We want to sell a complete robot package through our dealers: a six-axis collaborative arm on its own table stand, with a force sensor, a wrist camera and a two-finger gripper. The customers are small assembly and machine shops where people work right next to the robot. Plan on 3,000 a year. It's a mid-priced product, so cost matters, but not at the expense of accuracy. A dealer's technician has to be able to swap a joint at the customer's with hand tools.

The arm carries 5 kg on its tool face, counting sensor, camera and gripper, and works out to 850 mm from the base axis. It should repeat within ±0.1 mm. Each joint should do at least 150°/s with the load on, and the base and the three wrist joints should turn 300° or more each way, so that programs don't have to unwind all the time. If the power goes, the arm has to hold where it is and the gripper must not drop the part. The gripper should take boxes and round parts up to 75 mm wide and squeeze with at least 180 N.

The control box gives 48 V and 325 W for the arm, plus 24 V at 2 A for the tools, no more. The arm has to be IP54. Keep the arm alone under 21 kg and the whole package under 40 kg, on a footprint of at most 650 mm across. It goes on 6 mm steel table tops, which we may drill. The foot takes our usual pattern, four M8 on a 132 mm circle with two 8 mm dowels, so the arm also fits other mounts. The tool face is ISO 9409-1-50-4-M6, with an eight-pin M8 socket next to it that gives at least 0.5 A at 24 V.

---

**What the stretched arm asks of each joint**

The links are 425 and 392.25 mm. With a part in the pads, the centre of the 5 kg lies up to about 0.27 m beyond wrist 1's axis, so it can hang 1.09 m from the shoulder. The load gives 5 × 9.81 × 1.09 = 53 N m there. I estimate the arm's own weight at 55 N m more.

At wrist 1 the worst case is a part in the pads. The 5 kg then have their centre about 0.27 m from the axis: 13 N m, or nearly 14 with wrist 3's own weight.

| Axis | Weight asks, N m | Steady / peak, N m | Brake slips at, N m |
|---|---|---|---|
| Base | none, only acceleration | 127 / 150 | 195–295 |
| Shoulder | about 108 | 127 / 150 | 195–295 |
| Elbow | about 49 | 127 / 150 | 195–295 |
| Wrist 1 | about 14 | 14 / 28 | 32–48 |
| Wrist 2 | about 12 | 14 / 28 | 32–48 |
| Wrist 3 | only what hangs off centre | 14 / 28 | 32–48 |

The large motor sets its joint's rating: 1.8 N m × 101 × 0.7 = 127. In the wrists the gear is the limit.

**Two joint sizes, used three times each**

| Choice | Taken | Rejected | Why it loses |
|---|---|---|---|
| Joint sizes | two | the large one everywhere | three large wrists add about 7.4 kg far out, or 62 N m; the shoulder would need 170, over its peak |
| Reducer | hollow strain wave gear, 101:1 | planetary | one arcminute of play is 0.26 mm at 0.9 m |
| Link arrangement | side by side | forks | a fork needs a second bearing arm at each joint and its own casting |
| Keeping the stand down | screws through the table | ballast | a 295 N m brake stop over a 0.29 m radius needs more than 100 kg in all |
| Gripper drive | worm | spur gears | they let go when the power fails |

Each housing is a tee: the barrel holds the joint, and the port connects it to the neighbouring joint or tube. At 9,000 housings of each size a year, die casting pays for its tools. It asks for draft, walls of about 3 to 4 mm and 0.6 mm of stock on the machined faces. The gear unit brings its own crossed-roller output bearing.

The tubes are plain: 86 mm across with a 3 mm wall, and 75 with 2.5. A 295 N m brake stop puts about 21 MPa on the upper tube where its ends are bored out, and up to about 62 at the edge of a pin hole; 6061-T6 yields at about 275. Tubes are bonded to the pieces at their ends and cross-pinned.

An absolute magnetic ring on the output side reads the joint itself, after the gear. A second ring on the rotor runs the motor.

**Holding still without power**

A toothed star sits on each rotor hub, clamped by a wave washer. A spring lifts a pin into its path, and a 1.5 W solenoid holds the pin clear. On the large joint the washer's 450 N, at a friction of 0.1 on two faces, slips at 195 N m, nearly twice the shoulder's load. So a stop slips instead of breaking teeth.

The price is a drop. Four teeth and 101:1 let each joint turn up to 0.9° before it catches. At full stretch, shoulder, elbow and wrist 1 together can let the pads down by about 30 mm. A spring-applied disc brake would avoid that, but its magnet would have to surround the hollow rotor hub and weigh on every joint. The arm must hold where it is, so both joint sizes need that brake all the same; its room, weight and current have to be worked out, as wrist 1 and the box have no reserve, and it must slip at no more than the table's 295 and 48 N m. The large pin runs in a hardened guide with a polyurethane jacket, because it may rise at full motor speed.

**A gripper that locks itself**

One worm turns two bronze sectors, 45:1. Full grip puts 560 N on each sector, so the worm needs 1120 N × 8.1 mm × tan(7.8° to 9.6°) = 1.25 to 1.55 N m. The gearmotor gives 1.75 at the current limit, but only 0.35 steadily, so the motor pushes this hard for only 0.2 s, every 4 s at most. The 3.5° lead angle then holds the part with no current, as long as friction stays above 0.058.

Each finger is a linkage with a sprung knee. Pads stay parallel on flat parts. Work that meets the inner link or the root of the pad opens the knee, and the tip curls round it. Every turning eye has PTFE-lined bushes, which see 20 MPa at most.

**Pieces**

| Pieces | Material | Process |
|---|---|---|
| Housings, elbow adapter, gripper shells | aluminium A380 | die-cast, milled, painted |
| Output flanges | aluminium 7075 | turned, milled |
| Foot, arm tubes, tool flange | aluminium 6061 | turned, drilled or milled, anodised |
| Rotor hubs, brake pins | 42CrMo4 | turned |
| Brake stars | C45 | stamped, hardened |
| Encoder plates | aluminium 5052 | stamped, reamed, tapped |
| Heat bridges | aluminium 6063 | sawn from extruded profile |
| Caps; slide rings | PC-ABS; acetal | moulded |
| Flat rings; gaskets | NBR | moulded; die-cut |
| Finger links | aluminium 7075 | milled, hard anodised |
| Palm, fingertips | aluminium 6061 | milled, anodised |
| Worm; sectors | 16MnCr5; phosphor bronze | turned, hardened; milled, hobbed |
| Stand halves, seam strips | stainless 304 | laser-cut |

Gears, frameless motors, thin bearings, solenoids, encoders, gearmotor, force sensor and camera are bought.

**Wires that twist instead of slip rings**

Supply, bus pair and earth run through the hollow shafts from board to board. Each link is gripped on both sides of its joint. The free lengths from base to tool are 160, 150, 526, 122, 122 and 110 mm.

The wrist's wire tube has a 10 mm bore. The two 5 mm cables to sensor and camera would fill it, so they run outside under four straps. They have a 700 mm coil before a tie on wrist 3 and two bows after it.

**Joining and swapping joints**

Most connections are keyhole rings: push together, twist 9° or 12° to an index pin, then tighten hexagon screws through the ring gap with thin open spanners. At each end of the upper arm, twelve M4 screws go in from outside instead. Two slide-ring halves and a rubber ring close each spanner gap.

The stand is two like halves, joined by strips and the foot's bolts. Twelve M6 screws come up through the table before the arm goes on. Then the arm is built upward, the wires are threaded and plugged, and the rings and caps close it.

For a swap, some plug housings must come off their contacts, because they don't pass the hollow shafts.

**Check against the brief**

| Target | Verdict |
|---|---|
| 5 kg | met at the shoulder as drawn, 108 of 127 N m, but the disc brakes' weight has to fit in the 19 left; wrist 1 to be tested, as about 14 N m leave no reserve under its steady rating |
| 850 mm | met: the gripper reaches the table top at about 900 mm |
| ±0.1 mm | to be tested |
| 150°/s with load | missed at full stretch: 325 W × 0.7 / 108 N m is 121°/s at best when lifting; the drives' own limit is 180; 150 would take at least 108 × 2.62 / 0.7 = 404 W, or 8.4 A, and the supply wires are laid out for 7: does the buyer want a stronger box and thicker wires, or accept 121 there? |
| 300° each way, base and wrists | joints met, 360°; inner wires to be tested for life, as they take a full turn each way over as little as 110 mm; outer cables to be tested, as they twist hard near the ends |
| Holds without power | missed, strictly: the pads can drop about 30 mm before the brakes catch, and then the arm holds; the worm's lock depends on friction, to be tested |
| Parts to 75 mm | met, 85 |
| 180 N grip | met, 220: the motor pushes for 0.2 s, then the worm holds |
| 48 V, 325 W | met by sharing out power: full torque and full speed never come together; the tools draw about 1.7 of the 2 A at 24 V |
| IP54 | to be tested; the gripper is only IP40 |
| Arm 21 kg, package 40 kg | met, 18.4 and 34.4; the disc brakes may add 2.6 to the arm |
| 650 mm footprint | met, 580 |
| 6 mm steel table top | met: the M6 screws pass it and the 8 mm feet, and take 9.4 mm of the stand's thread |
| Foot and tool patterns | met: four M8 and two 8 mm dowels on 132 mm; four M6 on 50 mm, with the 63 mm spigot |
| Tool supply 0.5 A | met, 0.6 |
| Joint swap with hand tools | met, though rewiring is slow |
| People beside it | contact forces to be tested; the pads' 220 N are over the 140 N that ISO/TS 15066 allows on fingers, and the worm keeps them shut without current, so a safety-rated limit must hold the grip under 140 N wherever a hand can get between the pads, and the worm needs a hand release, which isn't in the model yet; at the elbow's limit the forearm is about 30 mm from the upper arm's elbow-end flange |
| Cost | not costed |

Three weak spots remain:
- The wrist would meet the upper arm before the elbow has made half a turn, and only the controller prevents it. So a safety-rated limit has the elbow at rest by 145° either way, and the tightest poses go. There wrist 1's axis is still 392 × sin 35° = 225 mm from the upper arm's. Less 59.5 for the shoulder-end flange and 65 for wrist 2 with its cap, that leaves 100 mm, room for a hand. Wrist 3 and the tool can still be turned against the upper arm, which this limit doesn't prevent; how hard they press there has to be tested. Beside the elbow the forearm closes on the other flange even in ordinary poses, so there a safety-rated limit must keep the elbow's force to what a hand can bear; about 0.1 m from the axis that is little torque to feel, so it has to be tested.
- Ten M4 screws at 3 N m hold about 300 N m by friction at 0.15, hardly more than the brake's highest slip torque. If they slip back 9°, the arm comes off, so each large ring needs a removable lock that carries the 295 N m alone. The wrist-size ring at the forearm's end needs a lock too: its eight M3 screws at 1.3 N m hold about 80 N m, and with the forearm upright and the load out sideways most of a base stop goes through it.
- The outer coil is free and could catch between the wrist housings. Its dressing must be tried on the first arm.

**An arm that can still drop, pinch or come off**

The model that follows still has toothed stars and rings held by friction alone. Its elbow turns 360° each way, as the 145° limit is set in the controller. Disc brakes, the limits on the elbow's force and on the grip, the worm's hand release and ring locks hold up its release, and so does the buyer's answer on the stronger box.

design.py (build123d, millimetres) builds the pieces and their assembly, and ends with product, the parts list, where each made piece names the folder of its shop programs. Its other words: bodies: what moves as one, the first standing still; joins: how the copies of a body hold; joints: a tree, each at 0 in the pose drawn; stops: copies that meet at the end of a range; loops: pins that close a linkage; couples: gears, screws, belts and cables; followers: pushed along until they touch; springs: their two ends; order: each copy with the way it comes from, and how far; show: about six seconds of the product at work; stands: false if it is held, hung or bolted down; mounted: what a wall, door or bench holds; yearly: how many are made in a year; spec: the ratings, loads, sizes and flows of such a product; drives: what moves each axis; tools: tool points with their payload; harnesses: wires and cables with their ends, holds and runs, cut to length; tolerances: datums, sizes and fits that matter, by piece. Part 1 of 4:

FILE: design.py
"""Six-axis collaborative arm, 5 kg and 850 mm, on its spoked stand, with force sensor, camera and two-finger gripper."""
from collections import defaultdict, namedtuple
from functools import cache
from math import acos, asin, atan2, cos, degrees, dist, hypot, pi, radians, sin, tan

from build123d import *


# ---------------------------------------------------------------- axes
SHOULDER_HEIGHT = 89.2
UPPER_ARM, FOREARM = 425, 392.25
WRIST_OFFSET = 109.15
TOOL_REACH = 82.3  # axis 5 to the tool face
POSE = {"base": 0, "shoulder": -86, "elbow": -105, "wrist 1": -59, "wrist 2": 71, "wrist 3": 38}  # the controller's Denavit-Hartenberg angles
TRAVEL, SPEED, RATIO = 360, 180, 101  # each way; degrees a second; 202 teeth on 200, flexspline fixed

# ---------------------------------------------------------------- shop standards
PITCH = {2: 0.4, 2.5: 0.45, 3: 0.5, 4: 0.7, 6: 1, 8: 1.25, 12: 1.5}
CLEAR = {2: 2.2, 2.5: 2.7, 3: 3.4, 4: 4.5, 6: 6.6, 8: 8.5}
SOCKET_HEAD = {2: (3.8, 1.5), 2.5: (4.5, 2), 3: (5.5, 2.5), 4: (7, 3), 6: (10, 5), 8: (13, 6)}  # across, key
HEX_HEAD = {3: (5.5, 2), 4: (7, 2.8), 6: (10, 4)}  # across flats, high
HEX_WASHER_T = {3: 0.5, 4: 0.8, 6: 1.6}  # ISO 10673, captive under the hexagon heads, two diameters across
PLAY = 0.02  # off the radius of spigots that centre a part
PILOT_PLAY = 0.07  # off the radius of the wide pilots between modules
SLIP = 0.012  # on the radius of every bearing's outer seat
TIGHT = 0.02  # off the diameter of holes that grip a dowel, and on that of holes that slide over one
CAST_PLAY = 0.3  # beside faces that stay as cast
BOND = 0.05  # glue line
STATOR_BOND = 0.1  # thick enough to follow the housing as it grows 0.02 away from the warm stator
LEAD = 0.4  # lead-in chamfer
STOCK = 0.6  # on the machined faces of die castings
REAM_STOCK, REAM_RUNOUT = 0.25, 0.6
DRAFT = 1.2
SPIGOT = 3  # length of the pilots between modules

# ---------------------------------------------------------------- pieces common to both joint sizes
RING_T, RING_GRIP, RING_BEAD, RING_PLAY = 1, 0.25, 0.25, 0.1  # rubber flat ring, its grip, its sealing beads, and the end play of both rings
SLIDE_T, SLIDE_GAP, SLIDE_END_DRAFT = 1.2, 0.3, 4  # rim and web of the slide ring under it, the gaps between its two halves, and the lean of their ends
GATE_ROOM = 0.5  # the slide ring is so much lower than the flat ring, for the gate's vestige on its web
GASKET_T, GASKET_SET = 1, 0.85  # free, and squeezed under the cap
CAP_WALL, CAP_LIP, CAP_GRIP = 2.2, 3, 10  # wall, height of the rim's bead, thread taken by its screws
# A back-driven gear thrusts its input shaft toward the output with up to 120 or 40 N, more than the bearings' preload. The stop washer then
# meets its ledge in the flange after 0.02 to 0.07: the shim is picked for that, from 0.15 to 0.65 in steps of 0.05.
BEARING_SHIM_T, STOP_WASHER_T, END_PLAY, LEDGE_W = 0.4, 0.8, 0.05, 2
STAR_T, WASHER_T, STAR_TEETH = 1.5, 0.8, 4
# A pin may rise at the full 3030 rpm, and must then stop the star's own mass dead. Large: 0.75 J into a tooth of 4.6 kN/mm and a buffered
# guide of 2 kN/mm make 1.45 kN: 1030 MPa in the tooth and 600 in the pin (both yield at 1250), 60 on the casting (160). Wrist: 0.09 J make
# 0.85 kN: 1010 MPa in the tooth, 310 in the pin, 130 on its plain bore.
PIN_D, PIN_HEAD_R, PIN_HEAD_T, STROKE = 5, 4.5, 2.5, 3  # brake pin
GUIDE_D, BUFFER_D, GUIDE_SUNK = 6.5, 10, 0.5  # the large pin's hardened guide and its polyurethane jacket
SPRING_D, SPRING_WIRE, SPRING_L, SPRING_FREE = 3.2, 0.25, 7, 12  # 0.25 N with the pin up, 0.63 N with it down
COIL_D, COIL_L, NOSE_D, NOSE_PITCH, PLUNGER_D = 10, 16, 6, 0.5, 2.4  # solenoid
PLATE_T, HEAD_T, MAGNET_T = 2, 3, 1.5  # encoder plate, read heads, magnetic rings
HEAD_W, HEAD_L, HEAD_SCREWS = 8, 18, 13
BOARD_T, STANDOFF_L, GROMMET_GRIP = 1.6, 10, 3.5
# At 10.8 A the large board's transistors and shunts lose 2.3 W. Vias, pad, bridge, encoder plate and posts take that to the casting, at about 4 K/W.
BRIDGE_X, BRIDGE_L, BRIDGE_T, BRIDGE_GAP, PAD_SQUEEZE = 3, 38, 3, 0.8, 0.2  # its middle, length and wall; the gap that the pad fills
BRIDGE_SHELF, BRIDGE_TOE, BRIDGE_SCREWS = (19, 34), 44, ((-7, 39), (13, 39))  # y of the shelf's edges and of the foot's end
BRIDGE_PAD = (BRIDGE_L, BRIDGE_SHELF[1] - BRIDGE_SHELF[0], BRIDGE_GAP + PAD_SQUEEZE)
INDEX_D, INDEX_L, INDEX_PROUD, INDEX_SLOT = 2.5, 6, 2, 3  # the pin that lets each connection go together one way only
DRIVE_PIN_D, HUB_SCREW_ANGLE, TUBE_FLAT = 3, 190, 0.3  # the rotor hub's pin; the encoder hub's set screw and its flat


class Module:
    """Sizes of a joint. z runs along its axis toward the cap, x out of its side port; they cross at the origin."""

    def __init__(self, name):
        def size(large, wrist):
            return large if name == "Large" else wrist

        self.name = name
        # N m. Rated: the large motor's 1.8 x 101 x 0.7, under its gear's 140; the wrist gear's highest mean torque, under its motor's 21. Peak: the controller's limit
        self.rated, self.peak = size((127, 150), (14, 28))
        # outside
        self.r = size(59.5, 38)
        self.bend = self.r + 2.5  # centre-line radius of the two bends that join barrel and port
        self.out = size(65.2, 47.5)  # to the output face
        self.port = size(70.65, 47.15)  # to the port's face
        self.lip = size(3, 2.5)  # bright edge of the output flange
        self.ring_w = size(5.6, 5)
        self.rim, self.rim_tilt = size((44, 16), (25, 20))
        self.top, self.top_tilt = size((62, 11), (55, 2))
        self.top_r, self.top_round = size((57.5, 6), (36, 6.5))
        self.cap_r = size(53, 32)
        self.cap_screws = size({45: 16, 135: 25, 225: 25, 315: 16}, {55: 25, 180: 45, 305: 25})  # angle: length
        self.cap_rib = size(None, (10, 32))  # width and height of the rib along the wrist cap's long screw
        # keyhole connection
        self.screw = size(4, 3)
        self.join_r, self.join_l = size((53, 10), (31.5, 8))
        self.port_angles = size([30 * k for k in range(12)], [22.5 + 45 * k for k in range(8)])
        self.join_angles = [a for a in self.port_angles if a % 180]
        self.keyhole_d, self.twist = size((8.6, 9), (6.8, 12))
        self.index_angle = size(192, 181.5)
        self.pilot_r = size(48.5, 28)
        self.front = -self.out + self.lip + self.ring_w + 2 * RING_PLAY  # the housing's end: 5 and 4.7 above the washers, for open spanners 4 and 3.5 thick
        self.slide_r, self.relief_r = self.r - 0.9, self.r + 2.8
        # strain wave gear, sizes 25 and 14
        self.gear_r, self.spline_r, self.pitch_r = size((55, 42.5, 32), (35, 25, 17.8))
        self.neck_r = self.spline_r + 1.2  # of the output flange: the spanner's jaws swing past it, and the slide ring sits on it
        self.gear_face, self.gear_back = size((-57, -24), (-41, -18.5))
        self.spline_t, self.hat_t = size((9, 3), (6, 2.5))
        self.gear_screw_r, self.gear_screw_l = size((51, 35), (32, 25))
        self.out_screw_r, self.out_screws, self.out_screw_l, self.out_seat = size((38.5, 16, 20, 4), (22, 8, 16, 5))
        self.shaft_r, self.hollow_r = size((17.5, 14.5), (10, 7))
        self.bearing_r, self.bearing_w, self.seal_r, self.seal_w = size((22, 5, 21, 4), (13.5, 4, 12.5, 3))
        self.stop_z = self.gear_face - self.bearing_w - BEARING_SHIM_T - STOP_WASHER_T
        self.tube_r, self.tube_wall = size((11, 1.5), (6, 1))
        # housing and motor
        self.wall, self.rib = size((3, 6.4), (3, 6))
        self.shelf, self.floor = size((-20, -14), (-15.5, -10))  # the two faces of the wall that carries the gear
        self.room_r = size(55.2, 34.5)
        self.flutes = size((58, -58), ())  # they core out the heavy corners between barrel and port
        self.stator_r, self.gap_r, self.hub_r, self.stack = size((42.5, 27, 22, 24), (25, 16, 12.5, 12))
        self.deck = size(9.5, 4.5)  # end of the stator's sleeve
        self.stack_top = self.deck - 2.5
        self.bore_r, self.lead_w = self.stator_r + STATOR_BOND, size(12, 8)
        self.cover_back = self.stack_top - self.stack - 3.5  # the gear cover, clear of the windings
        # brake, encoders and board
        self.journal_r = size(20, 12)
        self.star_z = self.deck + 2.5 + WASHER_T
        self.clip_t, self.clip_w, self.groove_w, self.groove_r = size((1.5, 2.3, 1.6, 19.25), (1.2, 1.75, 1.3, 11.4))  # snap rings SW 40 and SW 24
        self.groove_z = self.star_z + STAR_T + self.clip_t - self.groove_w  # the ring bears on the groove's upper flank
        self.washer_force = size(450, 120)
        self.star_r, self.tooth_root, self.tooth_fillet = size((26, 13, 8), (15.5, 5.5, 4))
        self.pin, self.pin_l, self.pin_bore, self.spring_bore = size(("Large brake pin", 15, BUFFER_D, BUFFER_D), ("Brake pin", 12, PIN_D, 4))
        self.pin_boss, self.pin_rib, self.pin_core = size((14, 13, 21.6), (9, 5.2, 12))
        self.shaft_end = self.deck + 3.5
        self.brake_r, self.brake_angle = size((49, 255), (29, 225))
        self.post_r, self.posts = size((50.5, (75, 165, 285)), (30.5, (90, 135, 270)))
        self.lead_angle = size(105, 112.5)
        self.magnet_r = size(29, 19)
        self.head_r, self.head_angle = self.magnet_r - 2, 40
        self.motor_ring_z, self.plate_z, self.output_ring_z = self.deck + 7.5, self.deck + 12.5, self.deck + 18
        self.tube_start, self.tube_end = -self.out - SPIGOT + 0.8, self.output_ring_z + 4.2
        self.hub_screw_z = self.output_ring_z + 3
        self.board_z = self.plate_z + PLATE_T + STANDOFF_L
        self.board_r, self.board_flat = size((54, 40), (34, 23))
        self.grommet_d, self.grommet_bore, self.grommet_h = size((20, 3, 13), (14, 2.2, 13))  # the link's plug passes the board's hole; the slit grommet's tip then grips its wires
        self.tie_x = self.brake_r + 0.5  # the link from the port is tied onto the plate's tongue here
        # amps passed on and in the motor; sockets on the drive board: x, y and angle of the row of pins
        self.link_amps, self.motor_amps = size((7, 10.8), (3, 2.2))
        self.motor_wire, self.phase_wires, self.plug_rise = size(("AWG20 PTFE", 2, 24), ("AWG22 PTFE", 1, 19))
        self.lead_lengths = dict(zip(("motor", "stator", "brake", "motor head", "output head", "port", "shaft", "wrists"),
                                     size((55, 21, 27, 62, 55, 56, 44, 44), (49, 18.5, 24, 50, 45, 43, 33))))
        self.sockets = size(
            {"port": (30, 0, 90), "shaft": (13, -26, 25), "motor": (3, 40, 0), "brake": (2, -43, 0), "motor head": (33, 20, 90), "output head": (33, -20, 90),
             "wrists": (-11, -26, -20)},
            {"port": (18.5, 0, 90), "shaft": (-20, 0, 90), "motor": (1, 23, 0), "brake": (-12, -25, 0), "motor head": (19, 13, 90), "output head": (19, -12, 90)})


LARGE, WRIST = Module("Large"), Module("Wrist")

# ---------------------------------------------------------------- stand, foot, arms, tool flange
STAND_R, STAND_INNER_R, STAND_HUB_R, STAND_T, STAND_ANGLE = 290, 215, 80, 10, 12
SPOKE_W, SEAM_SPOKE_W, SEAM, STAND_CHAMFER = 60, 52, 1, 0.5
SEAM_SCREWS = [(x, y) for x in (100, 150, 200, 250) for y in (18, -18)]
STRIP_X, STRIP_L, STRIP_W, STRIP_T = 175, 180, 60, 3  # the strip that they hold under it
PAD_D, PAD_H = 30, 8  # rubber feet
ANCHOR, ANCHOR_R, ANCHOR_ANGLES = 6, 274, range(15, 180, 30)  # a thread over each outer foot, for a screw from under the table
ANCHOR_L, TABLE_T = 25, 6  # that screw, and the steel table top, which is left out
FOOT_R, FOOT_H, FOOT_EDGE, FOOT_FLOOR = 74.5, SHOULDER_HEIGHT - LARGE.out, 9, 3
BOLT_R, BOLT_SEAT, BOLT_ANGLES = 66, 10, (45, 135, 225, 315)
DOWEL_ANGLES = (90, 270)
GLAND_X, GLAND_Z = -62, 10.5
EARTH_R, EARTH_ANGLES, EARTH_Z, EARTH_POCKET_R, LUG_T = 52, (150, 240), 9, 5.5, 0.8  # two earth screws on bare seats, sunk into the inside of the wall
UPPER_R, UPPER_WALL = 43, 3
FLANGE_T, FLANGE_NECK, SLEEVE = 6, 8, 22  # tube flange
TUBE_SEAT = 0.3  # bored out of each tube end's wall, so that the glue line has its size
UPPER_L = UPPER_ARM - 2 * (LARGE.port + FLANGE_NECK)
FORE_R, FORE_WALL = 37.5, 2.5
UPPER_SLEEVE_R, FORE_SLEEVE_R = UPPER_R - UPPER_WALL + TUBE_SEAT - BOND, FORE_R - FORE_WALL + TUBE_SEAT - BOND
ELBOW_FACE = LARGE.port + WRIST.out + WRIST.port - WRIST_OFFSET  # forearm's centre line to the elbow's output face
ELBOW_MOUTH = LARGE.bend  # elbow axis to the tube
END_FLANGE = 9
FORE_L = FOREARM - ELBOW_MOUTH - WRIST.port - END_FLANGE
CROSS_PIN_D, CROSS_PIN_L, CROSS_PIN_AT = 3, 6, 6
UPPER_PINS = (CROSS_PIN_AT, SLEEVE - CROSS_PIN_AT)  # from each end, on the side toward the base
STRAP_W, STRAP_T, CABLE_D = 25, 2, 5
SADDLE_ANGLE, SADDLE_Z, SADDLE_LEAN = 255, -20, 135  # tie mount on the back of wrist 3
SADDLE_BASE, SADDLE_T, SADDLE_H, SADDLE_BRIDGE, TIE_SLOT = (25, 16), 1.5, 5, (10, 7), (5.2, 1.8)
TOOL_L = TOOL_REACH - WRIST.out
TOOL_SPIGOT_R, TOOL_RECESS_R, TOOL_STEP, TOOL_BOLT_R = 31.5, 15.75, 6.5, 25  # ISO 9409-1-50-4-M6
TOOL_FLOOR, TOOL_BOARD_R, TOOL_POST_R, SPACER_L = 14, 25, 21, 2
SOCKET_Y, SOCKET_Z = 33.5, -22  # M8 tool socket
TOOL_PINS = {"AI2": "white", "AI3": "brown", "DI1": "green", "DI0": "yellow", "+24V": "grey", "DO1": "pink", "DO0": "blue", "GND": "red"}
TOOL_SOCKETS = {"link": (0, -18, 0), "tool": (13, 7, 180)}  # on the tool board
TOOL_TIE_R, TOOL_TIE_ANGLE, TIE_HOLE_D = 12, 205, 3  # the link is tied to that board through two holes

# ---------------------------------------------------------------- sensor, camera and gripper
STACK_R, SENSOR_H, CAMERA_H = 37.5, 37.5, 13.5
STACK_BOLT = (11, 27)  # x and y of the four screws through gripper and camera
COUPLING_R, CAMERA_BOLT_X, HAND_INDEX = 35.5, 21, (-30, 0)  # the gripper's spigot and index pin
BASE_T, SKIRT_R, SHOULDER_Z, CEILING_Z = 3, 34, 35, 30
BODY_T, CHAMBER_T = 14, 11  # half the flat body's thickness, outside and inside
BODY = [(33, 28), (37, 38), (42, 52), (41, 59), (21, 87)]  # half its outline: x, z
CHAMBER_Z = 32.6  # its floor
CHAMBER = [(25, CHAMBER_Z), (25.5, 40.5), (29, 46.7), (37, 46.7), (38.5, 58), (19.5, 84)]
SHELL_SCREW = (31.5, 39)
BLEND_X, BLEND_R, BODY_ROUND = 26, 7, 3.5
LINK_SPOT = (15, 0.4)  # spot faces under the inner links' eyes
CRANK_PIVOT, KNEE, LOCK, KNEE_STOP = (30.6, 55), (62, 51), (55, 62), (61.5, 61.5)
LINK_PIVOT, LINK_END = (12.6, 61.5), (50, 104.5)
HEEL = (CRANK_PIVOT[0] + LINK_END[0] - LINK_PIVOT[0], CRANK_PIVOT[1] + LINK_END[1] - LINK_PIVOT[1])
LINK_L = dist(LINK_PIVOT, LINK_END)
DRIVE_PIN = (39.5, 54)
PIVOT_D, EYE_R, FINGER_W, TONGUE_W, SIDE_PLAY = 5, 6, 22, 14, 0.2
PIN_PROUD = 2  # the ends of the fingers' pivots
# Every eye that turns on a pin has a PTFE-lined bush from each side, ISO 3547. The full grip puts 20 MPa on them at most, of the 140 that they bear.
EYE_BUSH_D, EYE_BUSHES = 7, {"Short pivot bush": 4, "Long pivot bush": 6}
EYE_SEAT, PIVOT_PLAY = EYE_BUSH_D - TIGHT, 0.05  # 0.03 of the play is left once a bush is pressed in
KNEE_SLOT, KNEE_SLOT_ROOT, KNEE_LEGS = 6, 5.8, (9, 10)  # the knee spring's slot in the crank, its depth behind the knee, and the spring's legs
KNEE_WIRE, KNEE_COIL_R, KNEE_PITCH, KNEE_PRELOAD = 1, 3.6, 1.1, 35  # 70 N mm on the stop, twice what the finger's weight asks
KNEE_TRAVEL, KNEE_TRAVEL_AT = 27.1, 35  # degrees until the phalanx meets the outer link, with the crank closed so far
OPENING, TIP_Z, GRIPPER_H, TIP_T, GRIP_PAD_T = 85, 113, 149, 5, 1.5
TIP_SCREWS, TIP_PIN = (121, 135), 128
CLOSING = 46.8  # degrees of the cranks: the pads meet at 46.15, and the rest takes up the play and squeezes them
# One start, with a lead angle of 3.5 degrees: it locks from a friction of 0.058 up. The polished steel worm runs on hobbed bronze sectors in
# grease (0.07 to 0.1). 220 N on the pads are 560 N on each sector and 1.25 to 1.55 N m on the worm. The set is run in until the flanks bear
# over half their width, 1.7 teeth at a time: 540 MPa at the full grip, where hard-rolled tin bronze begins to yield at 750.
WORM_MODULE, WORM_STARTS, WHEEL_TEETH, WHEEL_W, BACKLASH = 1, 1, 45, 8, 0.04
WHEEL_R = WORM_MODULE * WHEEL_TEETH / 2
WORM_R = CRANK_PIVOT[0] - WHEEL_R
DEDENDUM, WHEEL_TIP_R, PRESSURE_ANGLE = 1.25 * WORM_MODULE, WHEEL_R + WORM_MODULE, 20
WORM_LEAD = pi * WORM_MODULE * WORM_STARTS
WORM_Z = (44.55, 48.5, 62, 65)  # lower face, start and end of thread, upper face; it floats by 0.05 between its bearings
WORM_BORE, KEY_W, KEY_L, KEYWAY = 6, 2, 12, 4  # parallel key DIN 6885, and its way's floor from the axis
THRUST_D, THRUST_T, THRUST_SEATS = 14, 5, (39.5, 70)  # a bearing F6-14M on the gearhead and one in the palm, for 1120 N either way
WORM_SHIM = (8, THRUST_D, 0.5)  # over the upper bearing: the drive is gauged in the open back shell, and the shim picked for 0.02 to 0.07 of float
PALM_SEAT = THRUST_SEATS[1] + WORM_SHIM[2]
BUSH_D, BUSH_L = 8, 4  # round the shaft's tip
MOTOR_R, MOTOR_FLANGE_T = 20, 3
GEARHEAD_R, GEARHEAD_TOP, GEARHEAD_NOSE_R = 12, 38, 10  # the gearhead is centred in the wall between gears and board
GEARHEAD_ROOM = GEARHEAD_TOP + 0.5
CRANK_HUB_R, BAFFLE_X = 8, (28.8, 30.8)  # the round hubs of crank and sector fill each window between its sill and a baffle, to 0.3
PALM_T, PALM_LOW, PALM_TOP, PALM_PINS = 9, 67.5, 90, ((-5, 78), (5, 78))
MOTOR_EAR, HAND_BOARD_R, HAND_POST, LAMP_EDGE = 23, 31, 22.5, 22.8
GEARMOTOR_PINS = {"MOTOR_A": "red", "MOTOR_B": "black"}  # two contacts and two wires each
GRIP_AMPS = 5.6  # the bridge's limit
ENCODER_PINS = {"+3V3": "blue", "GND": "green", "ENC_A": "yellow", "ENC_B": "white"}
HAND_SOCKETS = {"link": (-23.2, 10.8, 65), "motor": (22.3, -13.9, 58), "encoder": (23.2, 10.8, 115)}  # on the gripper board
HAND_BRIDGE, HAND_PAD = (8, -4), (12, 12, SPACER_L + 0.5)  # its motor bridge, and the pad that cools it on the base
LAMP_Z = 10.2  # level with the LED on the board


# ================================================================ helpers
Drilled = namedtuple("Drilled", "at way d depth kind pitch", defaults=("plain", None))
UP, DOWN = (0, 0, 1), (0, 0, -1)


def polar(r, angle, *z):
    return (r * cos(radians(angle)), r * sin(radians(angle)), *z)


def lean(length, angle=DRAFT):
    return length * tan(radians(angle))


def broken(corners):
    """A polygon's corners; one with a third number is chamfered by that much."""
    points = []
    for before, here, after in zip(corners[-1:] + corners[:-1], corners, corners[1:] + corners[:1]):
        if len(here) == 2:
            points.append(here)
            continue
        for other in (before, after):
            share = here[2] / dist(here[:2], other[:2])
            points.append((here[0] + (other[0] - here[0]) * share, here[1] + (other[1] - here[1]) * share))
    return points


def anticlockwise(points):
    return points if sum(a[0] * b[1] - b[0] * a[1] for a, b in zip(points, points[1:] + points[:1])) > 0 else points[::-1]


def turned(corners, plane=Plane.XZ):
    """The solid that a half section (radius, height) sweeps about the plane's second axis."""
    with BuildPart() as solid:
        with BuildSketch(plane):
            Polygon(*anticlockwise(broken(corners)), align=None)
        revolve(axis=Axis(plane.origin, plane.y_dir))
    return solid.part


def ring(inner, outer, low, high):
    return [(inner, low), (outer, low), (outer, high), (inner, high)]


def ream_core(d):
    """The stock drill that goes before a reamer."""
    return round(round(d, 1) - REAM_STOCK, 2)


def drills(holes):
    """What a list of holes takes away. Kinds: plain, flat (counterbore), bored, reamed, reamed blind, tapped (blind), tapped through."""
    cuts = []
    for hole in holes:
        plane, pitch = Plane(hole.at, z_dir=hole.way), hole.pitch or PITCH.get(hole.d)
        cuts.append(Solid.make_cylinder(hole.d / 2, hole.depth, plane))
        if hole.kind == "tapped":
            cuts[-1] += Solid.make_cylinder((hole.d - pitch) / 2, hole.depth + 3 * pitch, plane)
        if hole.kind == "reamed blind":
            cuts[-1] += Solid.make_cylinder(ream_core(hole.d) / 2, hole.depth + REAM_RUNOUT, plane)
    return cuts


def slant(height, tilt):
    """A plane through the joint's axis at that height, rising toward the port."""
    return Plane.XY.offset(height).rotated((0, -tilt, 0))


def rib(plane, angle, start, end, width, height, draft=DRAFT):
    """A round-ended radial rib that stands on the plane and is that wide at its top."""
    with BuildPart() as solid:
        with BuildSketch(plane):
            with Locations(polar((start + end) / 2, angle)):
                SlotCenterToCenter(end - start, width + 2 * lean(height, draft), rotation=angle)
        extrude(amount=height, taper=draft)
    return solid.part


def bar(a, b, width):
    """A sketch of a round-ended bar between two points."""
    with BuildSketch() as sketch:
        with Locations(((a[0] + b[0]) / 2, (a[1] + b[1]) / 2)):
            SlotCenterToCenter(dist(a, b), width, rotation=degrees(atan2(b[1] - a[1], b[0] - a[0])))
    return sketch.sketch


ALONG_X = Plane((0, 0, 0), (0, 0, 1), (0, 1, 0))  # half sections that turn about x


# ================================================================ joint housing
@cache
def housing_skin(j):
    """Barrel and port of one diameter, joined by two pipe bends with a flat cheek between them."""
    with BuildPart() as skin:
        with BuildSketch(Plane.XZ):
            with BuildLine():
                Line((0, -j.bend), (0, j.bend))
                RadiusArc((0, j.bend), (j.bend, 0), -j.bend)
                RadiusArc((j.bend, 0), (0, -j.bend), -j.bend)
            make_face()
        extrude(amount=j.r, both=True)
        with BuildSketch(Plane.XY.offset(-j.bend)):
            Circle(j.r)
            split(bisect_by=Plane.YZ, keep=Keep.BOTTOM)
        extrude(amount=2 * j.bend)
        for side in (1, -1):
            with BuildSketch(Plane.XY.offset(side * j.bend)):
                Circle(j.r)
                split(bisect_by=Plane.YZ)
            revolve(axis=Axis((j.bend, 0, side * j.bend), (0, -side, 0)), revolution_arc=90)
        with BuildSketch(Plane.YZ.offset(j.bend)):
            Circle(j.r)
        extrude(amount=j.port + STOCK - j.bend)
        with BuildSketch(Plane.XY.offset(-j.out)):
            Circle(j.r)
        extrude(amount=j.out - j.bend)
        split(bisect_by=slant(j.rim, j.rim_tilt), keep=Keep.BOTTOM)
    return skin.part


@cache
def gear_room(j):
    """The cored room for gear and stator, open toward the output."""
    end, shelf, seat, relief = j.front - STOCK, j.shelf - STOCK, j.stack_top - STOCK, j.r + 1.5
    skirt, sleeve, lip = j.gear_r - 0.1, j.bore_r - 0.4, j.stator_r - 1.8
    with BuildPart() as room:
        add(turned([(0, -j.r - 30), (relief + 1, -j.r - 30), (relief, end), (skirt, end), (skirt - lean(shelf - end), shelf, 0.8), (sleeve, shelf),
                    (sleeve - lean(seat - shelf), seat), (lip + 0.1, seat), (lip, j.deck), (0, j.deck)]))
        for angle in j.flutes:
            add(Solid.make_cone(22, 22 - lean(shelf - end, 0.8), shelf - end - 1, Plane(polar(skirt - 20, angle, end - 1))))
    return room.part


def motor_cone(j):
    top = j.r + 30
    return turned([(0, j.deck), (j.stator_r + 2.6, j.deck), (j.stator_r + 2.6 + lean(j.deck - j.floor, 1.5), j.floor, 0.6),
                   (j.room_r, j.floor, 0.6), (j.room_r + lean(top - j.floor), top), (0, top)])


@cache
def motor_room(j):
    """The cored room under the cap, with pillars for the cap's screws, posts for the encoder plate and the brake's boss."""
    floor, outer = Plane.XY.offset(j.floor - 1), j.r + 4
    with BuildPart() as room:
        add(motor_cone(j))
        for angle in j.cap_screws:
            add(rib(floor, angle, j.cap_r, outer, 6, j.r - j.floor, 0.8), mode=Mode.SUBTRACT)
        for angle in j.posts:
            add(rib(floor, angle, j.post_r, outer, 5.2, j.plate_z + STOCK - j.floor + 1), mode=Mode.SUBTRACT)
        for angle in (*j.cap_screws, *j.posts):
            add(rib(floor, angle, j.stator_r, outer, 4.2, j.deck - j.floor), mode=Mode.SUBTRACT)
        for end, width in ((j.brake_r, j.pin_boss), (outer, j.pin_rib)):
            add(rib(floor, j.brake_angle, j.stator_r + 2, end, width, j.deck + STOCK - j.floor + 1), mode=Mode.SUBTRACT)
        add(turned(ring(0, j.stator_r, j.deck, j.deck + 2)))
        core = [(0, -j.pin_core), (j.pin_bore / 2 - 0.3 - lean(j.pin_core), -j.pin_core), (j.pin_bore / 2 - 0.25, 2), (0, 2)]
        add(turned(core).moved(Pos(polar(j.brake_r, j.brake_angle, j.deck))))
    return room.part


@cache
def port_room(j):
    """The cored room of the side port, with a rib behind each of its screws and its index pin."""
    near, far, mouth = j.r / 3, j.port + 30, j.r - j.wall
    with BuildPart() as room:
        add(turned([(0, near), (mouth - lean(j.port - near), near), (mouth + lean(30), far), (0, far)], ALONG_X))
        for angle in (*j.port_angles, j.index_angle + 90):
            add(rib(Plane.YZ.offset(-1), angle, j.pilot_r - 0.3 + j.rib / 2, j.r + 4, j.rib, j.port + STOCK + 1, 0.8), mode=Mode.SUBTRACT)
        top = j.r + 30
        add(turned([(0, -top), (j.r + 5, -top), (j.r + 5, j.front + 2.5), (j.gear_r + 2.5, j.front + 3), (j.gear_r + 2.5, j.floor - 1), (j.room_r + lean(2), j.floor + 2),
                    (j.room_r + lean(top - j.floor), top), (0, top)]), mode=Mode.SUBTRACT)
    return max(room.part.solids(), key=lambda solid: solid.volume)


def rim_height(j, angle):
    return j.rim + lean(polar(j.cap_r, angle)[0], j.rim_tilt)


def index_hole(at, inward):
    return Drilled(at, inward, INDEX_D - TIGHT, INDEX_L - INDEX_PROUD, "reamed blind")


def housing_holes(j):
    holes = [Drilled(polar(j.gear_screw_r, a, j.shelf), UP, j.screw, j.floor - j.shelf + 0.1, "tapped through") for a in j.port_angles]
    holes += [Drilled((j.port, *polar(j.join_r, a)), (-1, 0, 0), j.screw, j.join_l - 1, "tapped") for a in j.port_angles]
    for a in j.cap_screws:
        holes.append(Drilled(polar(j.cap_r, a, rim_height(j, a) + 1), DOWN, CLEAR[3], 2, "flat"))
        holes.append(Drilled(polar(j.cap_r, a, rim_height(j, a) - 1), DOWN, 3, CAP_GRIP, "tapped"))
    holes += [Drilled(polar(j.post_r, a, j.plate_z), DOWN, 2.5, 7, "tapped") for a in j.posts]
    guide = {j.pin_bore: j.pin_l + GUIDE_SUNK, j.spring_bore: j.pin_l + SPRING_L}
    holes += [Drilled(polar(j.brake_r, j.brake_angle, j.deck), DOWN, d, depth, "flat") for d, depth in guide.items()]
    return holes + [index_hole((j.port, *polar(j.join_r, j.index_angle + 90)), (-1, 0, 0))]


def make_housing(j):
    skirt, low = j.gear_r + 0.15, -j.out
    with BuildPart() as housing:
        add(housing_skin(j))
        for room in (gear_room(j), motor_room(j), port_room(j)):
            add(room, mode=Mode.SUBTRACT)
        # end face, gear seat and stator bore
        add(turned([(0, low), (j.relief_r, low), (j.relief_r, j.front), (skirt, j.front, 0.3),
                    (skirt, j.shelf), (j.bore_r, j.shelf, LEAD), (j.bore_r, j.stack_top), (0, j.stack_top)]), mode=Mode.SUBTRACT)
        # the port's face and pilot
        add(turned([(0, j.port - SPIGOT - 0.5), (j.pilot_r, j.port - SPIGOT - 0.5), (j.pilot_r, j.port), (j.r + 1, j.port),
                    (j.r + 1, j.port + 2), (0, j.port + 2)], ALONG_X), mode=Mode.SUBTRACT)
        # tops of the posts and of the brake's boss, and the notch for the motor's leads
        for z, r, spots in ((j.plate_z, 4.5, [polar(j.post_r, a) for a in j.posts]), (j.deck, PIN_HEAD_R + 1, [polar(j.brake_r, j.brake_angle)])):
            with BuildSketch(Plane.XY.offset(z)):
                with Locations(spots):
                    Circle(r)
            extrude(amount=2, mode=Mode.SUBTRACT)
        with BuildSketch(Plane.XY.offset(j.stack_top - 1)):
            add(bar(polar(j.stator_r - 3, j.lead_angle), polar(j.stator_r + 3, j.lead_angle), j.lead_w))
        extrude(amount=5, mode=Mode.SUBTRACT)
        add(drills(housing_holes(j)), mode=Mode.SUBTRACT)
    return housing.part


# ================================================================ cap and gasket
def dome(low, high, edge=0):
    """A solid between two slanted sections (height, tilt, radius) that are round as seen along the axis."""
    with BuildPart() as solid:
        for height, tilt, radius in (low, high):
            with BuildSketch(slant(height, tilt)):
                Ellipse(radius / cos(radians(tilt)), radius)
        loft(ruled=True)
        if edge:
            fillet(solid.faces().filter_by(GeomType.PLANE).sort_by(Axis.Z)[-1].edges(), edge)
    return solid.part


def cap_rim(j):
    return j.rim + GASKET_SET / cos(radians(j.rim_tilt))


@cache
def cap_skin(j):
    rim = cap_rim(j)
    with BuildPart() as skin:
        add(dome((rim, j.rim_tilt, j.r + 0.9), (rim + CAP_LIP, j.rim_tilt, j.r + 0.85), 0.5))
        add(dome((rim + 1, j.rim_tilt, j.r + 0.1), (j.top, j.top_tilt, j.top_r), j.top_round))
        if j.cap_rib:
            width, height = j.cap_rib
            with BuildSketch(Plane.XY.offset(rim - lean(j.r, j.rim_tilt) + CAP_LIP - 1)):
                with Locations((1.8 - j.r, 0)):
                    RectangleRounded(4.6, width, 1.6)
            ridge = extrude(amount=height, taper=1.5, mode=Mode.PRIVATE)
            add(ridge.fillet(0.6, ridge.edges().group_by(Axis.Z)[-1]))
        for angle, length in j.cap_screws.items():
            above = Plane((0, 0, rim_height(j, angle) - CAP_GRIP + length + 20), (1, 0, 0), DOWN)
            add(rib(above, -angle, j.cap_r, j.r + 4, 6.2, 20, 2), mode=Mode.SUBTRACT)
    return skin.part


@cache
def cap_room(j):
    with BuildPart() as room:
        add(dome((j.rim - 1, j.rim_tilt, j.r + 0.3 - CAP_WALL), (j.top - CAP_WALL, j.top_tilt, j.top_r - CAP_WALL + 0.2), j.top_round - CAP_WALL))
        for angle, length in j.cap_screws.items():
            foot, roof = rim_height(j, angle), j.top + 20
            ceiling = Plane((0, 0, roof), (1, 0, 0), DOWN)
            add(rib(ceiling, -angle, j.cap_r, j.r + 4, 6.2, roof - foot + 5, 0.6), mode=Mode.SUBTRACT)
            add(rib(ceiling, -angle, j.cap_r, j.r + 4, 10.2, roof - (foot - CAP_GRIP + length) + CAP_WALL, 1), mode=Mode.SUBTRACT)
    return room.part


def cap_pins(j):
    return [Solid.make_cone(1.6 + lean(length + 1, 0.6), 1.6, length + 1, Plane(polar(j.cap_r, angle, rim_height(j, angle) - CAP_GRIP)))
            for angle, length in j.cap_screws.items()]


def make_cap(j):
    with BuildPart() as cap:
        add(cap_skin(j))
        add(cap_room(j), mode=Mode.SUBTRACT)
        add(cap_pins(j), mode=Mode.SUBTRACT)
    return cap.part


def make_gasket(j):
    stretch = 1 / cos(radians(j.rim_tilt))
    ears = [(x * stretch, y) for x, y in (polar(j.cap_r, a) for a in j.cap_screws)]
    with BuildPart() as gasket:
        with BuildSketch():
            Ellipse((j.r + 0.4) * stretch, j.r + 0.4)
            Ellipse((j.r - 3) * stretch, j.r - 3, mode=Mode.SUBTRACT)
            with Locations(ears):
                Circle(5)
                Circle(1.9, mode=Mode.SUBTRACT)
        extrude(amount=GASKET_T)
    return gasket.part


def make_flat_ring(j):
    """Its two beads, greased, press 0.15 into the flange's lip and the housing's end and seal the gap"""
    inner, outer, bead = (j.slide_r + more for more in (-RING_GRIP, RING_T, 0.3))
    return turned([(inner, 0), (bead, -RING_BEAD), (outer, 0), (outer, j.ring_w), (bead, j.ring_w + RING_BEAD), (inner, j.ring_w)])


def slide_ring_section(j):
    top = j.ring_w - GATE_ROOM
    seat, rim, web = j.neck_r + PLAY, j.slide_r - SLIDE_T, top - SLIDE_T
    return [(rim + lean(web), 0), (j.slide_r, 0), (j.slide_r - lean(top, 0.6), top), (seat, top), (seat, web), (rim, web, 0.5)]


SLIDE_END = Plane((0, SLIDE_GAP / 2, 0), z_dir=(0, *polar(1, -SLIDE_END_DRAFT)))


def make_slide_ring(j):
    """One of two halves that close the spanner's slot. Its web lies over the screw heads, between the flange's neck and the housing's end, and its rim
    stands on the lip: it turns with the flange, and backs the flat ring"""
    with BuildPart() as half:
        add(turned(slide_ring_section(j)))
        split(bisect_by=SLIDE_END)
    return half.part


# ================================================================ output flange, gear cover, rotor hub, wire tube
def index_slot(j):
    """The angles of the slot's two ends; the twist ends where the first meets the index pin."""
    return j.index_angle + degrees(((INDEX_SLOT - INDEX_D) / 2 - PLAY) / j.join_r), j.index_angle + j.twist


def keyholes(j):
    """Each screw's head enters at the wide end; a twist brings its shank to the narrow one."""
    with BuildSketch() as sketch:
        for angle in j.join_angles:
            SlotArc(Edge.make_circle(j.join_r, start_angle=angle, end_angle=angle + j.twist), CLEAR[j.screw])
            with Locations(polar(j.join_r, angle + j.twist)):
                Circle(j.keyhole_d / 2)
        start, end = index_slot(j)
        SlotArc(Edge.make_circle(j.join_r, start_angle=start, end_angle=end), INDEX_SLOT)
    return sketch.sketch


def output_flange_section(j):
    nose, back, wire = -j.out - SPIGOT, j.gear_face + 2, j.tube_r - j.tube_wall
    ledge, seat, recess = j.stop_z - END_PLAY, j.stop_z - WASHER_T, j.bearing_r - LEDGE_W
    return [(wire, nose, 0.5), (j.pilot_r - PILOT_PLAY, nose, 0.6), (j.pilot_r - PILOT_PLAY, -j.out), (j.r, -j.out, 0.3), (j.r, -j.out + j.lip, 0.3),
            (j.neck_r, -j.out + j.lip), (j.neck_r, back, 0.2), (j.spline_r, back, LEAD), (j.spline_r, j.gear_face),
            (j.bearing_r + SLIP, j.gear_face, LEAD), (j.bearing_r + SLIP, ledge), (recess, ledge), (recess, seat),
            (j.tube_r + BOND, seat, 0.3), (j.tube_r + BOND, j.tube_start), (wire, j.tube_start)]


def out_screw_angles(j):
    return [360 * (k + 0.5) / j.out_screws for k in range(j.out_screws)]


def output_flange_holes(j):
    nose = -j.out - SPIGOT
    return [Drilled(polar(j.out_screw_r, a, nose), UP, d, end - nose, kind) for a in out_screw_angles(j)
            for d, end, kind in ((CLEAR[j.screw], j.gear_face, "plain"), (2 * j.screw, j.gear_face - j.out_seat, "flat"))]


def make_output_flange(j):
    with BuildPart() as flange:
        add(turned(output_flange_section(j)))
        with BuildSketch(Plane.XY.offset(-j.out)):
            add(keyholes(j))
        extrude(amount=j.lip, mode=Mode.SUBTRACT)
        add(drills(output_flange_holes(j)), mode=Mode.SUBTRACT)
    return flange.part


def seal_z(j):
    return j.cover_back - 2.5 - j.seal_w


def rear_bearing_z(j):
    return seal_z(j) - 1 - j.bearing_w


def gear_cover_section(j):
    nose, rim, hub, pilot, seat = rear_bearing_z(j), j.shelf + 2, j.bearing_r + 2.5, j.spline_r + 2 - PLAY, seal_z(j) + j.seal_w
    recess = [(j.stator_r - 2, rim, LEAD), (j.stator_r - 2, j.cover_back)] if j.cover_back < rim else []
    return [(j.bearing_r + SLIP, nose, LEAD), (hub, nose, LEAD), (hub, j.gear_back - 1.2), (pilot, j.gear_back - 1.2, 0.3), (pilot, j.gear_back),
            (j.gear_r - 0.1, j.gear_back, 0.3), (j.gear_r - 0.1, j.shelf, 0.3), (j.bore_r - PLAY, j.shelf), (j.bore_r - PLAY, rim, LEAD), *recess,
            (j.shaft_r + 1, j.cover_back, LEAD), (j.shaft_r + 1, seat), (j.seal_r, seat), (j.seal_r, nose + j.bearing_w, 0.3),
            (j.bearing_r + SLIP, nose + j.bearing_w)]


def gear_cover_holes(j):
    return [Drilled(polar(j.gear_screw_r, a, j.shelf), DOWN, CLEAR[j.screw], j.shelf - j.gear_back) for a in j.port_angles]


def turned_and_drilled(section, holes):
    with BuildPart() as piece:
        add(turned(section))
        add(drills(holes), mode=Mode.SUBTRACT)
    return piece.part


def make_gear_cover(j):
    return turned_and_drilled(gear_cover_section(j), gear_cover_holes(j))


def rotor_hub_section(j):
    start, collar, seat, groove = j.stack_top - j.stack, j.hub_r + 2.5, j.star_z - WASHER_T, j.groove_z
    end = j.motor_ring_z + MAGNET_T
    return [(j.shaft_r, start, LEAD), (j.hub_r - BOND, start, LEAD), (j.hub_r - BOND, j.stack_top), (collar, j.stack_top), (collar, seat),
            (j.journal_r, seat), (j.journal_r, groove), (j.groove_r, groove), (j.groove_r, groove + j.groove_w), (j.journal_r, groove + j.groove_w),
            (j.journal_r, j.motor_ring_z, 0.3), (j.journal_r - 2 - PLAY, j.motor_ring_z), (j.journal_r - 2 - PLAY, end, 0.3),
            (j.hollow_r, end, 0.3), (j.hollow_r, j.shaft_end), (j.shaft_r, j.shaft_end)]


def rotor_hub_holes(j):
    """The set screw keeps the hub on the shaft; the pin opposite lies in the shaft's slot and carries the torque of motor and brake."""
    collar, wall = j.hub_r + 2.5, j.hub_r + 3 - j.shaft_r
    return [Drilled((collar, 0, j.deck), (-1, 0, 0), 3, wall, "tapped through"), Drilled((-collar, 0, j.deck), (1, 0, 0), DRIVE_PIN_D - TIGHT, wall, "reamed")]


def make_rotor_hub(j):
    return turned_and_drilled(rotor_hub_section(j), rotor_hub_holes(j))


def wire_tube_section(j):
    inner, outer = j.tube_r - j.tube_wall, j.tube_r
    return [(inner, j.tube_start), (outer, j.tube_start, 0.3), (outer, j.tube_end, 0.3), (inner, j.tube_end)]


def make_wire_tube(j):
    with BuildPart() as tube:
        add(turned(wire_tube_section(j)))
        with Locations((j.tube_r, 0, j.hub_screw_z + 0.5)):
            Box(2 * TUBE_FLAT, j.tube_r, 4, mode=Mode.SUBTRACT)
    return tube.part


def encoder_hub_section(j):
    low, top, wire, bore = j.output_ring_z - 2.5, j.tube_end + 0.6, j.tube_r - j.tube_wall, j.tube_r + 2 * PLAY
    return [(bore, low, 0.3), (j.tube_r + 4.5, low, 0.3), (j.tube_r + 4.5, j.output_ring_z), (j.tube_r + 3 - PLAY, j.output_ring_z),
            (j.tube_r + 3 - PLAY, top, 0.3), (wire, top, LEAD), (wire, j.tube_end), (bore, j.tube_end)]


def encoder_hub_holes(j):
    """A set screw bears finger-tight on the tube's flat, so that the hub comes off with its ring and goes back at the same angle."""
    return [Drilled((j.tube_r + 3, 0, j.hub_screw_z), (-1, 0, 0), 2, 3.5, "tapped through")]


def make_encoder_hub(j):
    return turned_and_drilled(encoder_hub_section(j), encoder_hub_holes(j))


# ================================================================ brake, encoder plate, board
def make_brake_star(j):
    """Long tapered teeth on a narrow ring: it is light, and springs when it strikes the pin."""
    root, nose = j.star_r - 3, j.brake_r - 3.8
    with BuildSketch() as tooth:
        with BuildLine():
            Polyline((nose, 2), (root, j.tooth_root / 2), (root, -j.tooth_root / 2), (nose, -2))
            CenterArc((nose, 0), 2, -90, 180)
        make_face()
    with BuildPart() as star:
        with BuildSketch() as outline:
            Circle(j.star_r)
            with PolarLocations(0, STAR_TEETH):
                add(tooth.sketch)
            fillet(inside_corners(outline.sketch_local), j.tooth_fillet)
            Circle(j.journal_r + 0.15, mode=Mode.SUBTRACT)
        extrude(amount=STAR_T)
    return star.part


def brake_pin_section(j):
    shank, head = PIN_D / 2 - 0.1, PIN_HEAD_R
    return [(0, -j.pin_l), (shank, -j.pin_l, 0.3), (shank, 0), (head, 0), (head, PIN_HEAD_T, 0.3), (0, PIN_HEAD_T)]


def make_brake_pin(j):
    return turned(brake_pin_section(j))


def make_brake_guide():
    """It reaches past its jacket to the bore's floor, round the spring."""
    floor = GUIDE_SUNK - SPRING_L
    return turned([(PIN_D / 2, floor), (GUIDE_D / 2, floor), (GUIDE_D / 2, LARGE.pin_l), (PIN_D / 2, LARGE.pin_l, 0.3)])


def make_brake_buffer():
    """Drawn 0.2 over its bore, which it grips."""
    return turned([(GUIDE_D / 2, 0), (BUFFER_D / 2 + 0.1, 0, 0.6), (BUFFER_D / 2 + 0.1, LARGE.pin_l), (GUIDE_D / 2, LARGE.pin_l)])


def make_brake_spring():
    return turned(ring(SPRING_D / 2 - SPRING_WIRE, SPRING_D / 2, 0, SPRING_L))


def deck_outline(j, notches=()):
    """Outline of plate and board: a flat on the port's side for the wires, notches for the pillars and the motor's leads."""
    with BuildSketch() as sketch:
        Circle(j.board_r)
        with Locations((j.board_flat, 0)):
            Rectangle(j.r, 2 * j.r, align=(Align.MIN, Align.CENTER), mode=Mode.SUBTRACT)
        for r, angle, width in [(j.cap_r, a, 10.6) for a in j.cap_screws] + [(j.board_r - 3, j.lead_angle, 9), *notches]:
            add(bar(polar(r, angle), polar(j.r + 5, angle), width), mode=Mode.SUBTRACT)
    return sketch.sketch


def plate_outline(j):
    """With a tongue for the cable tie, which keeps the link off the brake star."""
    with BuildSketch() as sketch:
        add(deck_outline(j))
        with Locations((j.tie_x + 3, 0)):
            Rectangle(j.tie_x, 4, align=(Align.MAX, Align.CENTER))
            RectangleRounded(2.4, 7, 0.8)
        fillet([v for v in sketch.vertices() if v.X > 0 and abs(v.Y) < 2.1], 0.6)
    return sketch.sketch


def head_place(j, side):
    """A read head's seat: side 1 on top of the plate (output), -1 under it (motor)."""
    return Rot(0, 0, -side * j.head_angle) * Pos(j.head_r, 0, j.plate_z + PLATE_T * (side > 0)) * Rot(0 if side > 0 else 180, 0, 0)

def encoder_plate_holes(j):
    screws = [(head_place(j, side) * Pos(0, y * HEAD_SCREWS / 2)).position for side in (1, -1) for y in (1, -1)]
    bridge = [Drilled((*spot, PLATE_T), DOWN, 2.5, PLATE_T, "tapped through") for spot in BRIDGE_SCREWS if j is LARGE]
    return [Drilled((p.X, p.Y, PLATE_T), DOWN, 2, PLATE_T, "tapped through") for p in screws] + bridge + [
        Drilled(polar(j.brake_r, j.brake_angle, PLATE_T), DOWN, NOSE_D, PLATE_T, "tapped through", NOSE_PITCH),
        Drilled((0, 0, PLATE_T), DOWN, 2 * j.tube_r + 2, PLATE_T, "reamed"), *(Drilled(polar(j.post_r, a, PLATE_T), DOWN, CLEAR[2.5], PLATE_T) for a in j.posts)]


def make_encoder_plate(j):
    with BuildPart() as plate:
        extrude(plate_outline(j), PLATE_T, dir=UP)
        add(drills(encoder_plate_holes(j)), mode=Mode.SUBTRACT)
    return plate.part


def heat_bridge_section():
    """A foot on the encoder plate, and a shelf that reaches over the output encoder's ring to lie under the transistors: y, z."""
    (near, far), top = BRIDGE_SHELF, STANDOFF_L - BRIDGE_GAP
    return broken([(far - BRIDGE_T, 0, 0.3), (BRIDGE_TOE, 0, 0.3), (BRIDGE_TOE, BRIDGE_T, 0.3), (far, BRIDGE_T, 0.5), (far, top, 0.3), (near, top, 0.3),
                   (near, top - BRIDGE_T, 0.3), (far - BRIDGE_T, top - BRIDGE_T, 0.5)])


def heat_bridge_holes():
    return [Drilled((*spot, BRIDGE_T), DOWN, CLEAR[2.5], BRIDGE_T) for spot in BRIDGE_SCREWS]


def make_heat_bridge():
    with BuildPart() as bridge:
        with BuildSketch(Plane.YZ.offset(BRIDGE_X)):
            Polygon(*heat_bridge_section(), align=None)
        extrude(amount=BRIDGE_L / 2, both=True)
        add(drills(heat_bridge_holes()), mode=Mode.SUBTRACT)
    return bridge.part


def make_thermal_pad(length, width, thickness):
    with BuildPart() as pad:
        with BuildSketch():
            RectangleRounded(length, width, 1)
        extrude(amount=thickness)
    return pad.part


def make_drive_board(j):
    with BuildPart() as board:
        with BuildSketch():
            add(deck_outline(j, [(j.brake_r, j.brake_angle, COIL_D + 1.6)]))
            Circle(j.grommet_d / 2, mode=Mode.SUBTRACT)
            with Locations([polar(j.post_r, a) for a in j.posts]):
                Circle(CLEAR[2.5] / 2, mode=Mode.SUBTRACT)
        extrude(amount=BOARD_T)
    return board.part


# ================================================================ bought parts of a joint
def race(j, gap):
    """The V of the crossed rollers, as the outer (gap > 0) or the inner ring sees it."""
    middle, roller = (j.gear_face + j.spline_t + j.gear_back - j.hat_t) / 2, j.screw - 0.5
    return [(j.spline_r + 1 + gap, middle - roller), (j.spline_r + 1 + gap + roller, middle), (j.spline_r + 1 + gap, middle + roller)]


def gear_screw_holes(j):
    return [Drilled(polar(j.gear_screw_r, a, j.gear_face), UP, CLEAR[j.screw], 40) for a in j.port_angles]


def make_roller_outer(j):
    low, high = j.gear_face + j.spline_t + 0.5, j.gear_back - j.hat_t
    return turned_and_drilled([(j.spline_r + 1.03, low), (j.gear_r, low, LEAD), (j.gear_r, high), (j.spline_r + 1.03, high), *race(j, 0.03)[::-1]], gear_screw_holes(j))


def roller_threads(j):
    return [Drilled(polar(j.out_screw_r, a, j.gear_face + j.spline_t), UP, j.screw, 2 * j.screw + 1, "tapped") for a in out_screw_angles(j)]


def make_roller_inner(j):
    low, high = j.gear_face + j.spline_t, j.gear_back - j.hat_t - 0.5
    return turned_and_drilled([(j.pitch_r + 1.2, low), (j.spline_r + 1, low), *race(j, 0), (j.spline_r + 1, high), (j.pitch_r + 1.2, high)], roller_threads(j))


def make_circular_spline(j):
    top = j.gear_face + j.spline_t
    return turned_and_drilled([(j.pitch_r + 0.1, j.gear_face), (j.spline_r - PLAY, j.gear_face, LEAD), (j.spline_r - PLAY, top), (j.pitch_r + 0.1, top)],
                              [Drilled(polar(j.out_screw_r, a, j.gear_face), UP, CLEAR[j.screw], j.spline_t) for a in out_screw_angles(j)])


def make_flexspline(j):
    start, teeth, brim, inner = j.gear_face + 0.8, j.gear_face + j.spline_t, j.gear_back - j.hat_t, j.pitch_r - 0.9
    return turned_and_drilled([(inner, start), (j.pitch_r, start), (j.pitch_r, teeth), (inner + 0.5, teeth + 1), (inner + 0.5, brim), (j.gear_r, brim),
                               (j.gear_r, j.gear_back), (j.spline_r + 2, j.gear_back, 0.3), (j.spline_r + 2, brim + 0.5), (inner, brim + 0.5)], gear_screw_holes(j))


def make_wave_generator(j):
    """Hollow input shaft, cam and thin ball bearing."""
    start, low, high = j.gear_face - j.bearing_w, j.gear_face + 1, j.gear_face + j.spline_t
    step, cam, rear = j.shaft_r + 1, j.pitch_r - 1, rear_bearing_z(j)
    with BuildPart() as generator:
        add(turned([(j.hollow_r, start), (j.shaft_r, start, LEAD), (j.shaft_r, j.gear_face), (step, j.gear_face), (step, low),
                    (cam - 4, low), (cam - 4, low + 1), (cam - 1, low + 1), (cam - 1, low), (cam, low),
                    (cam, high), (cam - 1, high), (cam - 1, high - 1), (cam - 4, high - 1), (cam - 4, high), (step, high), (step, rear), (j.shaft_r, rear),
                    (j.shaft_r, j.shelf + 2), (j.shaft_r - 0.01, j.shelf + 3), (j.shaft_r - 0.01, j.shaft_end, LEAD), (j.hollow_r, j.shaft_end)]))
        with Locations((j.shaft_r, 0, j.deck)):
            Box(1, 10, 4, mode=Mode.SUBTRACT)
        with BuildSketch(Plane.YZ):
            add(bar((0, j.deck - 0.5), (0, j.shaft_end), DRIVE_PIN_D + TIGHT))
        extrude(amount=-j.shaft_r, mode=Mode.SUBTRACT)
    return generator.part


def ball_track(r, width):
    return [(r, width / 2 - 0.8), (r - 0.4, width / 2), (r, width / 2 + 0.8)]


def make_bearing_inner(bore_r, outer_r, width):
    race_r = bore_r + (outer_r - bore_r) * 0.33
    return turned([(bore_r, 0, 0.3), (race_r, 0), *ball_track(race_r, width), (race_r, width), (bore_r, width, 0.3)])


def make_bearing_outer(bore_r, outer_r, width):
    """With its balls and seals."""
    race_r, land = bore_r + (outer_r - bore_r) * 0.33 + 0.03, outer_r - (outer_r - bore_r) * 0.33
    return turned([(race_r, 0.3), (land, 0.3), (land, 0), (outer_r, 0, 0.3), (outer_r, width, 0.3), (land, width), (land, width - 0.3),
                   (race_r, width - 0.3), *ball_track(race_r, width)[::-1]])


def make_lip_seal(j):
    return turned([(j.seal_r - 0.8, 0), (j.seal_r, 0), (j.seal_r, j.seal_w, 0.3), (j.shaft_r + 0.6, j.seal_w), (j.shaft_r, 0.8), (j.shaft_r, 0.4),
                   (j.shaft_r + 0.6, 0.4), (j.shaft_r + 1.2, j.seal_w - 1), (j.seal_r - 0.8, j.seal_w - 1)])


def make_stator(j):
    """18 wound teeth."""
    coil_l, coil_r = j.stator_r - j.gap_r - 4, (j.stator_r + j.gap_r) / 2 - 1
    with BuildPart() as stator:
        add(turned([(j.gap_r, -j.stack), (j.stator_r, -j.stack), (j.stator_r, 0, LEAD), (j.gap_r, 0)]))
        with BuildSketch(Plane.XY.offset(-j.stack - 3)):
            with PolarLocations(coil_r, 18):
                Rectangle(coil_l, j.gap_r / 3)
        extrude(amount=j.stack + 6)
        with BuildSketch():
            with PolarLocations(j.gap_r, 18, 10):
                Rectangle(1.6, 1.2)
        extrude(amount=-j.stack, mode=Mode.SUBTRACT)
    return stator.part


def make_rotor(j):
    """16 magnets on a steel yoke."""
    with BuildPart() as rotor:
        with BuildSketch():
            Circle(j.gap_r - 0.5)
            Circle(j.hub_r, mode=Mode.SUBTRACT)
            with PolarLocations(j.gap_r, 16):
                Rectangle(4, 1, mode=Mode.SUBTRACT)
        extrude(amount=-j.stack)
        chamfer(rotor.faces().sort_by(Axis.Z)[-1].inner_wires()[0].edges(), 0.3)
    return rotor.part


def make_wave_washer(j):
    return turned(ring(j.journal_r + 0.4, j.hub_r + 2.5, 0, WASHER_T))


def make_bearing_spring(j):
    """Presses on the front bearing's outer ring through stop washer and shim; drawn flat at its fitted height"""
    outer = j.bearing_r - LEDGE_W - 0.1
    return turned(ring(outer - 2, outer, -WASHER_T, 0))


def make_washer(bore, across, thickness):
    return turned(ring(bore / 2, across / 2, 0, thickness))


def make_stop_washer(j):
    return make_washer(2 * (j.bearing_r - LEDGE_W) - 5, 2 * j.bearing_r - 0.2, STOP_WASHER_T)


def make_bearing_shim(j):
    return make_washer(2 * (j.bearing_r - LEDGE_W), 2 * j.bearing_r - 0.2, BEARING_SHIM_T)


def make_snap_ring(j):
    with BuildPart() as clip:
        add(turned(ring(j.groove_r, j.groove_r + j.clip_w, 0, j.clip_t)))
        with Locations((j.journal_r, 0, 0)):
            Box(10, 3, 5, mode=Mode.SUBTRACT)
    return clip.part


def make_motor_ring(j):
    return turned([(j.journal_r - 2, 0, 0.3), *ring(j.journal_r - 2, j.magnet_r, 0, MAGNET_T)[1:]])


def make_output_ring(j):
    return turned([(j.tube_r + 3, 0, 0.3), *ring(j.tube_r + 3, j.magnet_r, 0, MAGNET_T)[1:]])


def make_bush(j):
    return turned([(j.tube_r + 0.06, -PLATE_T), (j.tube_r + 1, -PLATE_T, 0.3), (j.tube_r + 1, 0), (j.tube_r + 3, 0), (j.tube_r + 3, 0.8), (j.tube_r + 0.06, 0.8)])


def make_read_head():
    with BuildPart() as head:
        with BuildSketch():
            RectangleRounded(HEAD_W, HEAD_L, 1)
        extrude(amount=HEAD_T)
        with Locations((0, HEAD_SCREWS / 2, HEAD_T), (0, -HEAD_SCREWS / 2, HEAD_T)):
            CounterBoreHole(CLEAR[2] / 2, 2, 2)
    return head.part


def make_solenoid():
    bore = PLUNGER_D / 2 + 0.03
    return turned([(bore, -PLATE_T - 1), (NOSE_D / 2, -PLATE_T - 1, 0.3), (NOSE_D / 2, 0), (COIL_D / 2, 0), (COIL_D / 2, COIL_L, 0.5), (bore, COIL_L)])


def make_plunger():
    """Stands on the brake pin; its collar stops under the solenoid, and its tail is the hand release."""
    nose = WRIST.plate_z - 1 - WRIST.deck - PIN_HEAD_T
    r, collar, tail = PLUNGER_D / 2, nose - STROKE, nose + 1 + PLATE_T + COIL_L
    return turned([(0, 0), (r, 0), (r, collar - 1), (r + 1, collar - 1), (r + 1, collar), (r, collar), (r, tail), (r + 0.6, tail), (r + 0.6, tail + 1), (0, tail + 1)])


def make_grommet(j):
    """A hollow cone: it holds the link high under the cap, so that the wires twist over the joint's whole length."""
    r, bore, low, high, grip = j.grommet_d / 2, j.grommet_bore / 2, -1, BOARD_T + 1.2, j.grommet_h - GROMMET_GRIP
    return turned([(r - 3, low, 0.6), (r + 1, low, 0.5), (r + 1, 0), (r, 0), (r, BOARD_T), (r + 1, BOARD_T), (r + 1, high, 0.5), (r - 1.5, high),
                   (bore + 2, j.grommet_h, 0.5), (bore, j.grommet_h, 0.6), (bore, grip)])


# ================================================================ standard parts
def socketed(section, key, top, depth):
    with BuildPart() as screw:
        add(turned(section))
        with BuildSketch(Plane.XY.offset(top)):
            RegularPolygon(key / 2, 6, major_radius=False)
        extrude(amount=-depth, mode=Mode.SUBTRACT)
    return screw.part


def make_screw(d, length):
    head, key = SOCKET_HEAD[d]
    return socketed([(0, -length), (d / 2, -length, 0.12 * d), (d / 2, 0), (head / 2, 0), (head / 2, d, 0.08 * d), (0, d)], key, d, 0.55 * d)


def make_set_screw(d, length):
    return socketed([(0, -length), (d / 2, -length, 0.12 * d), (d / 2, 0), (0, 0)], d / 2, 0, 1.5)
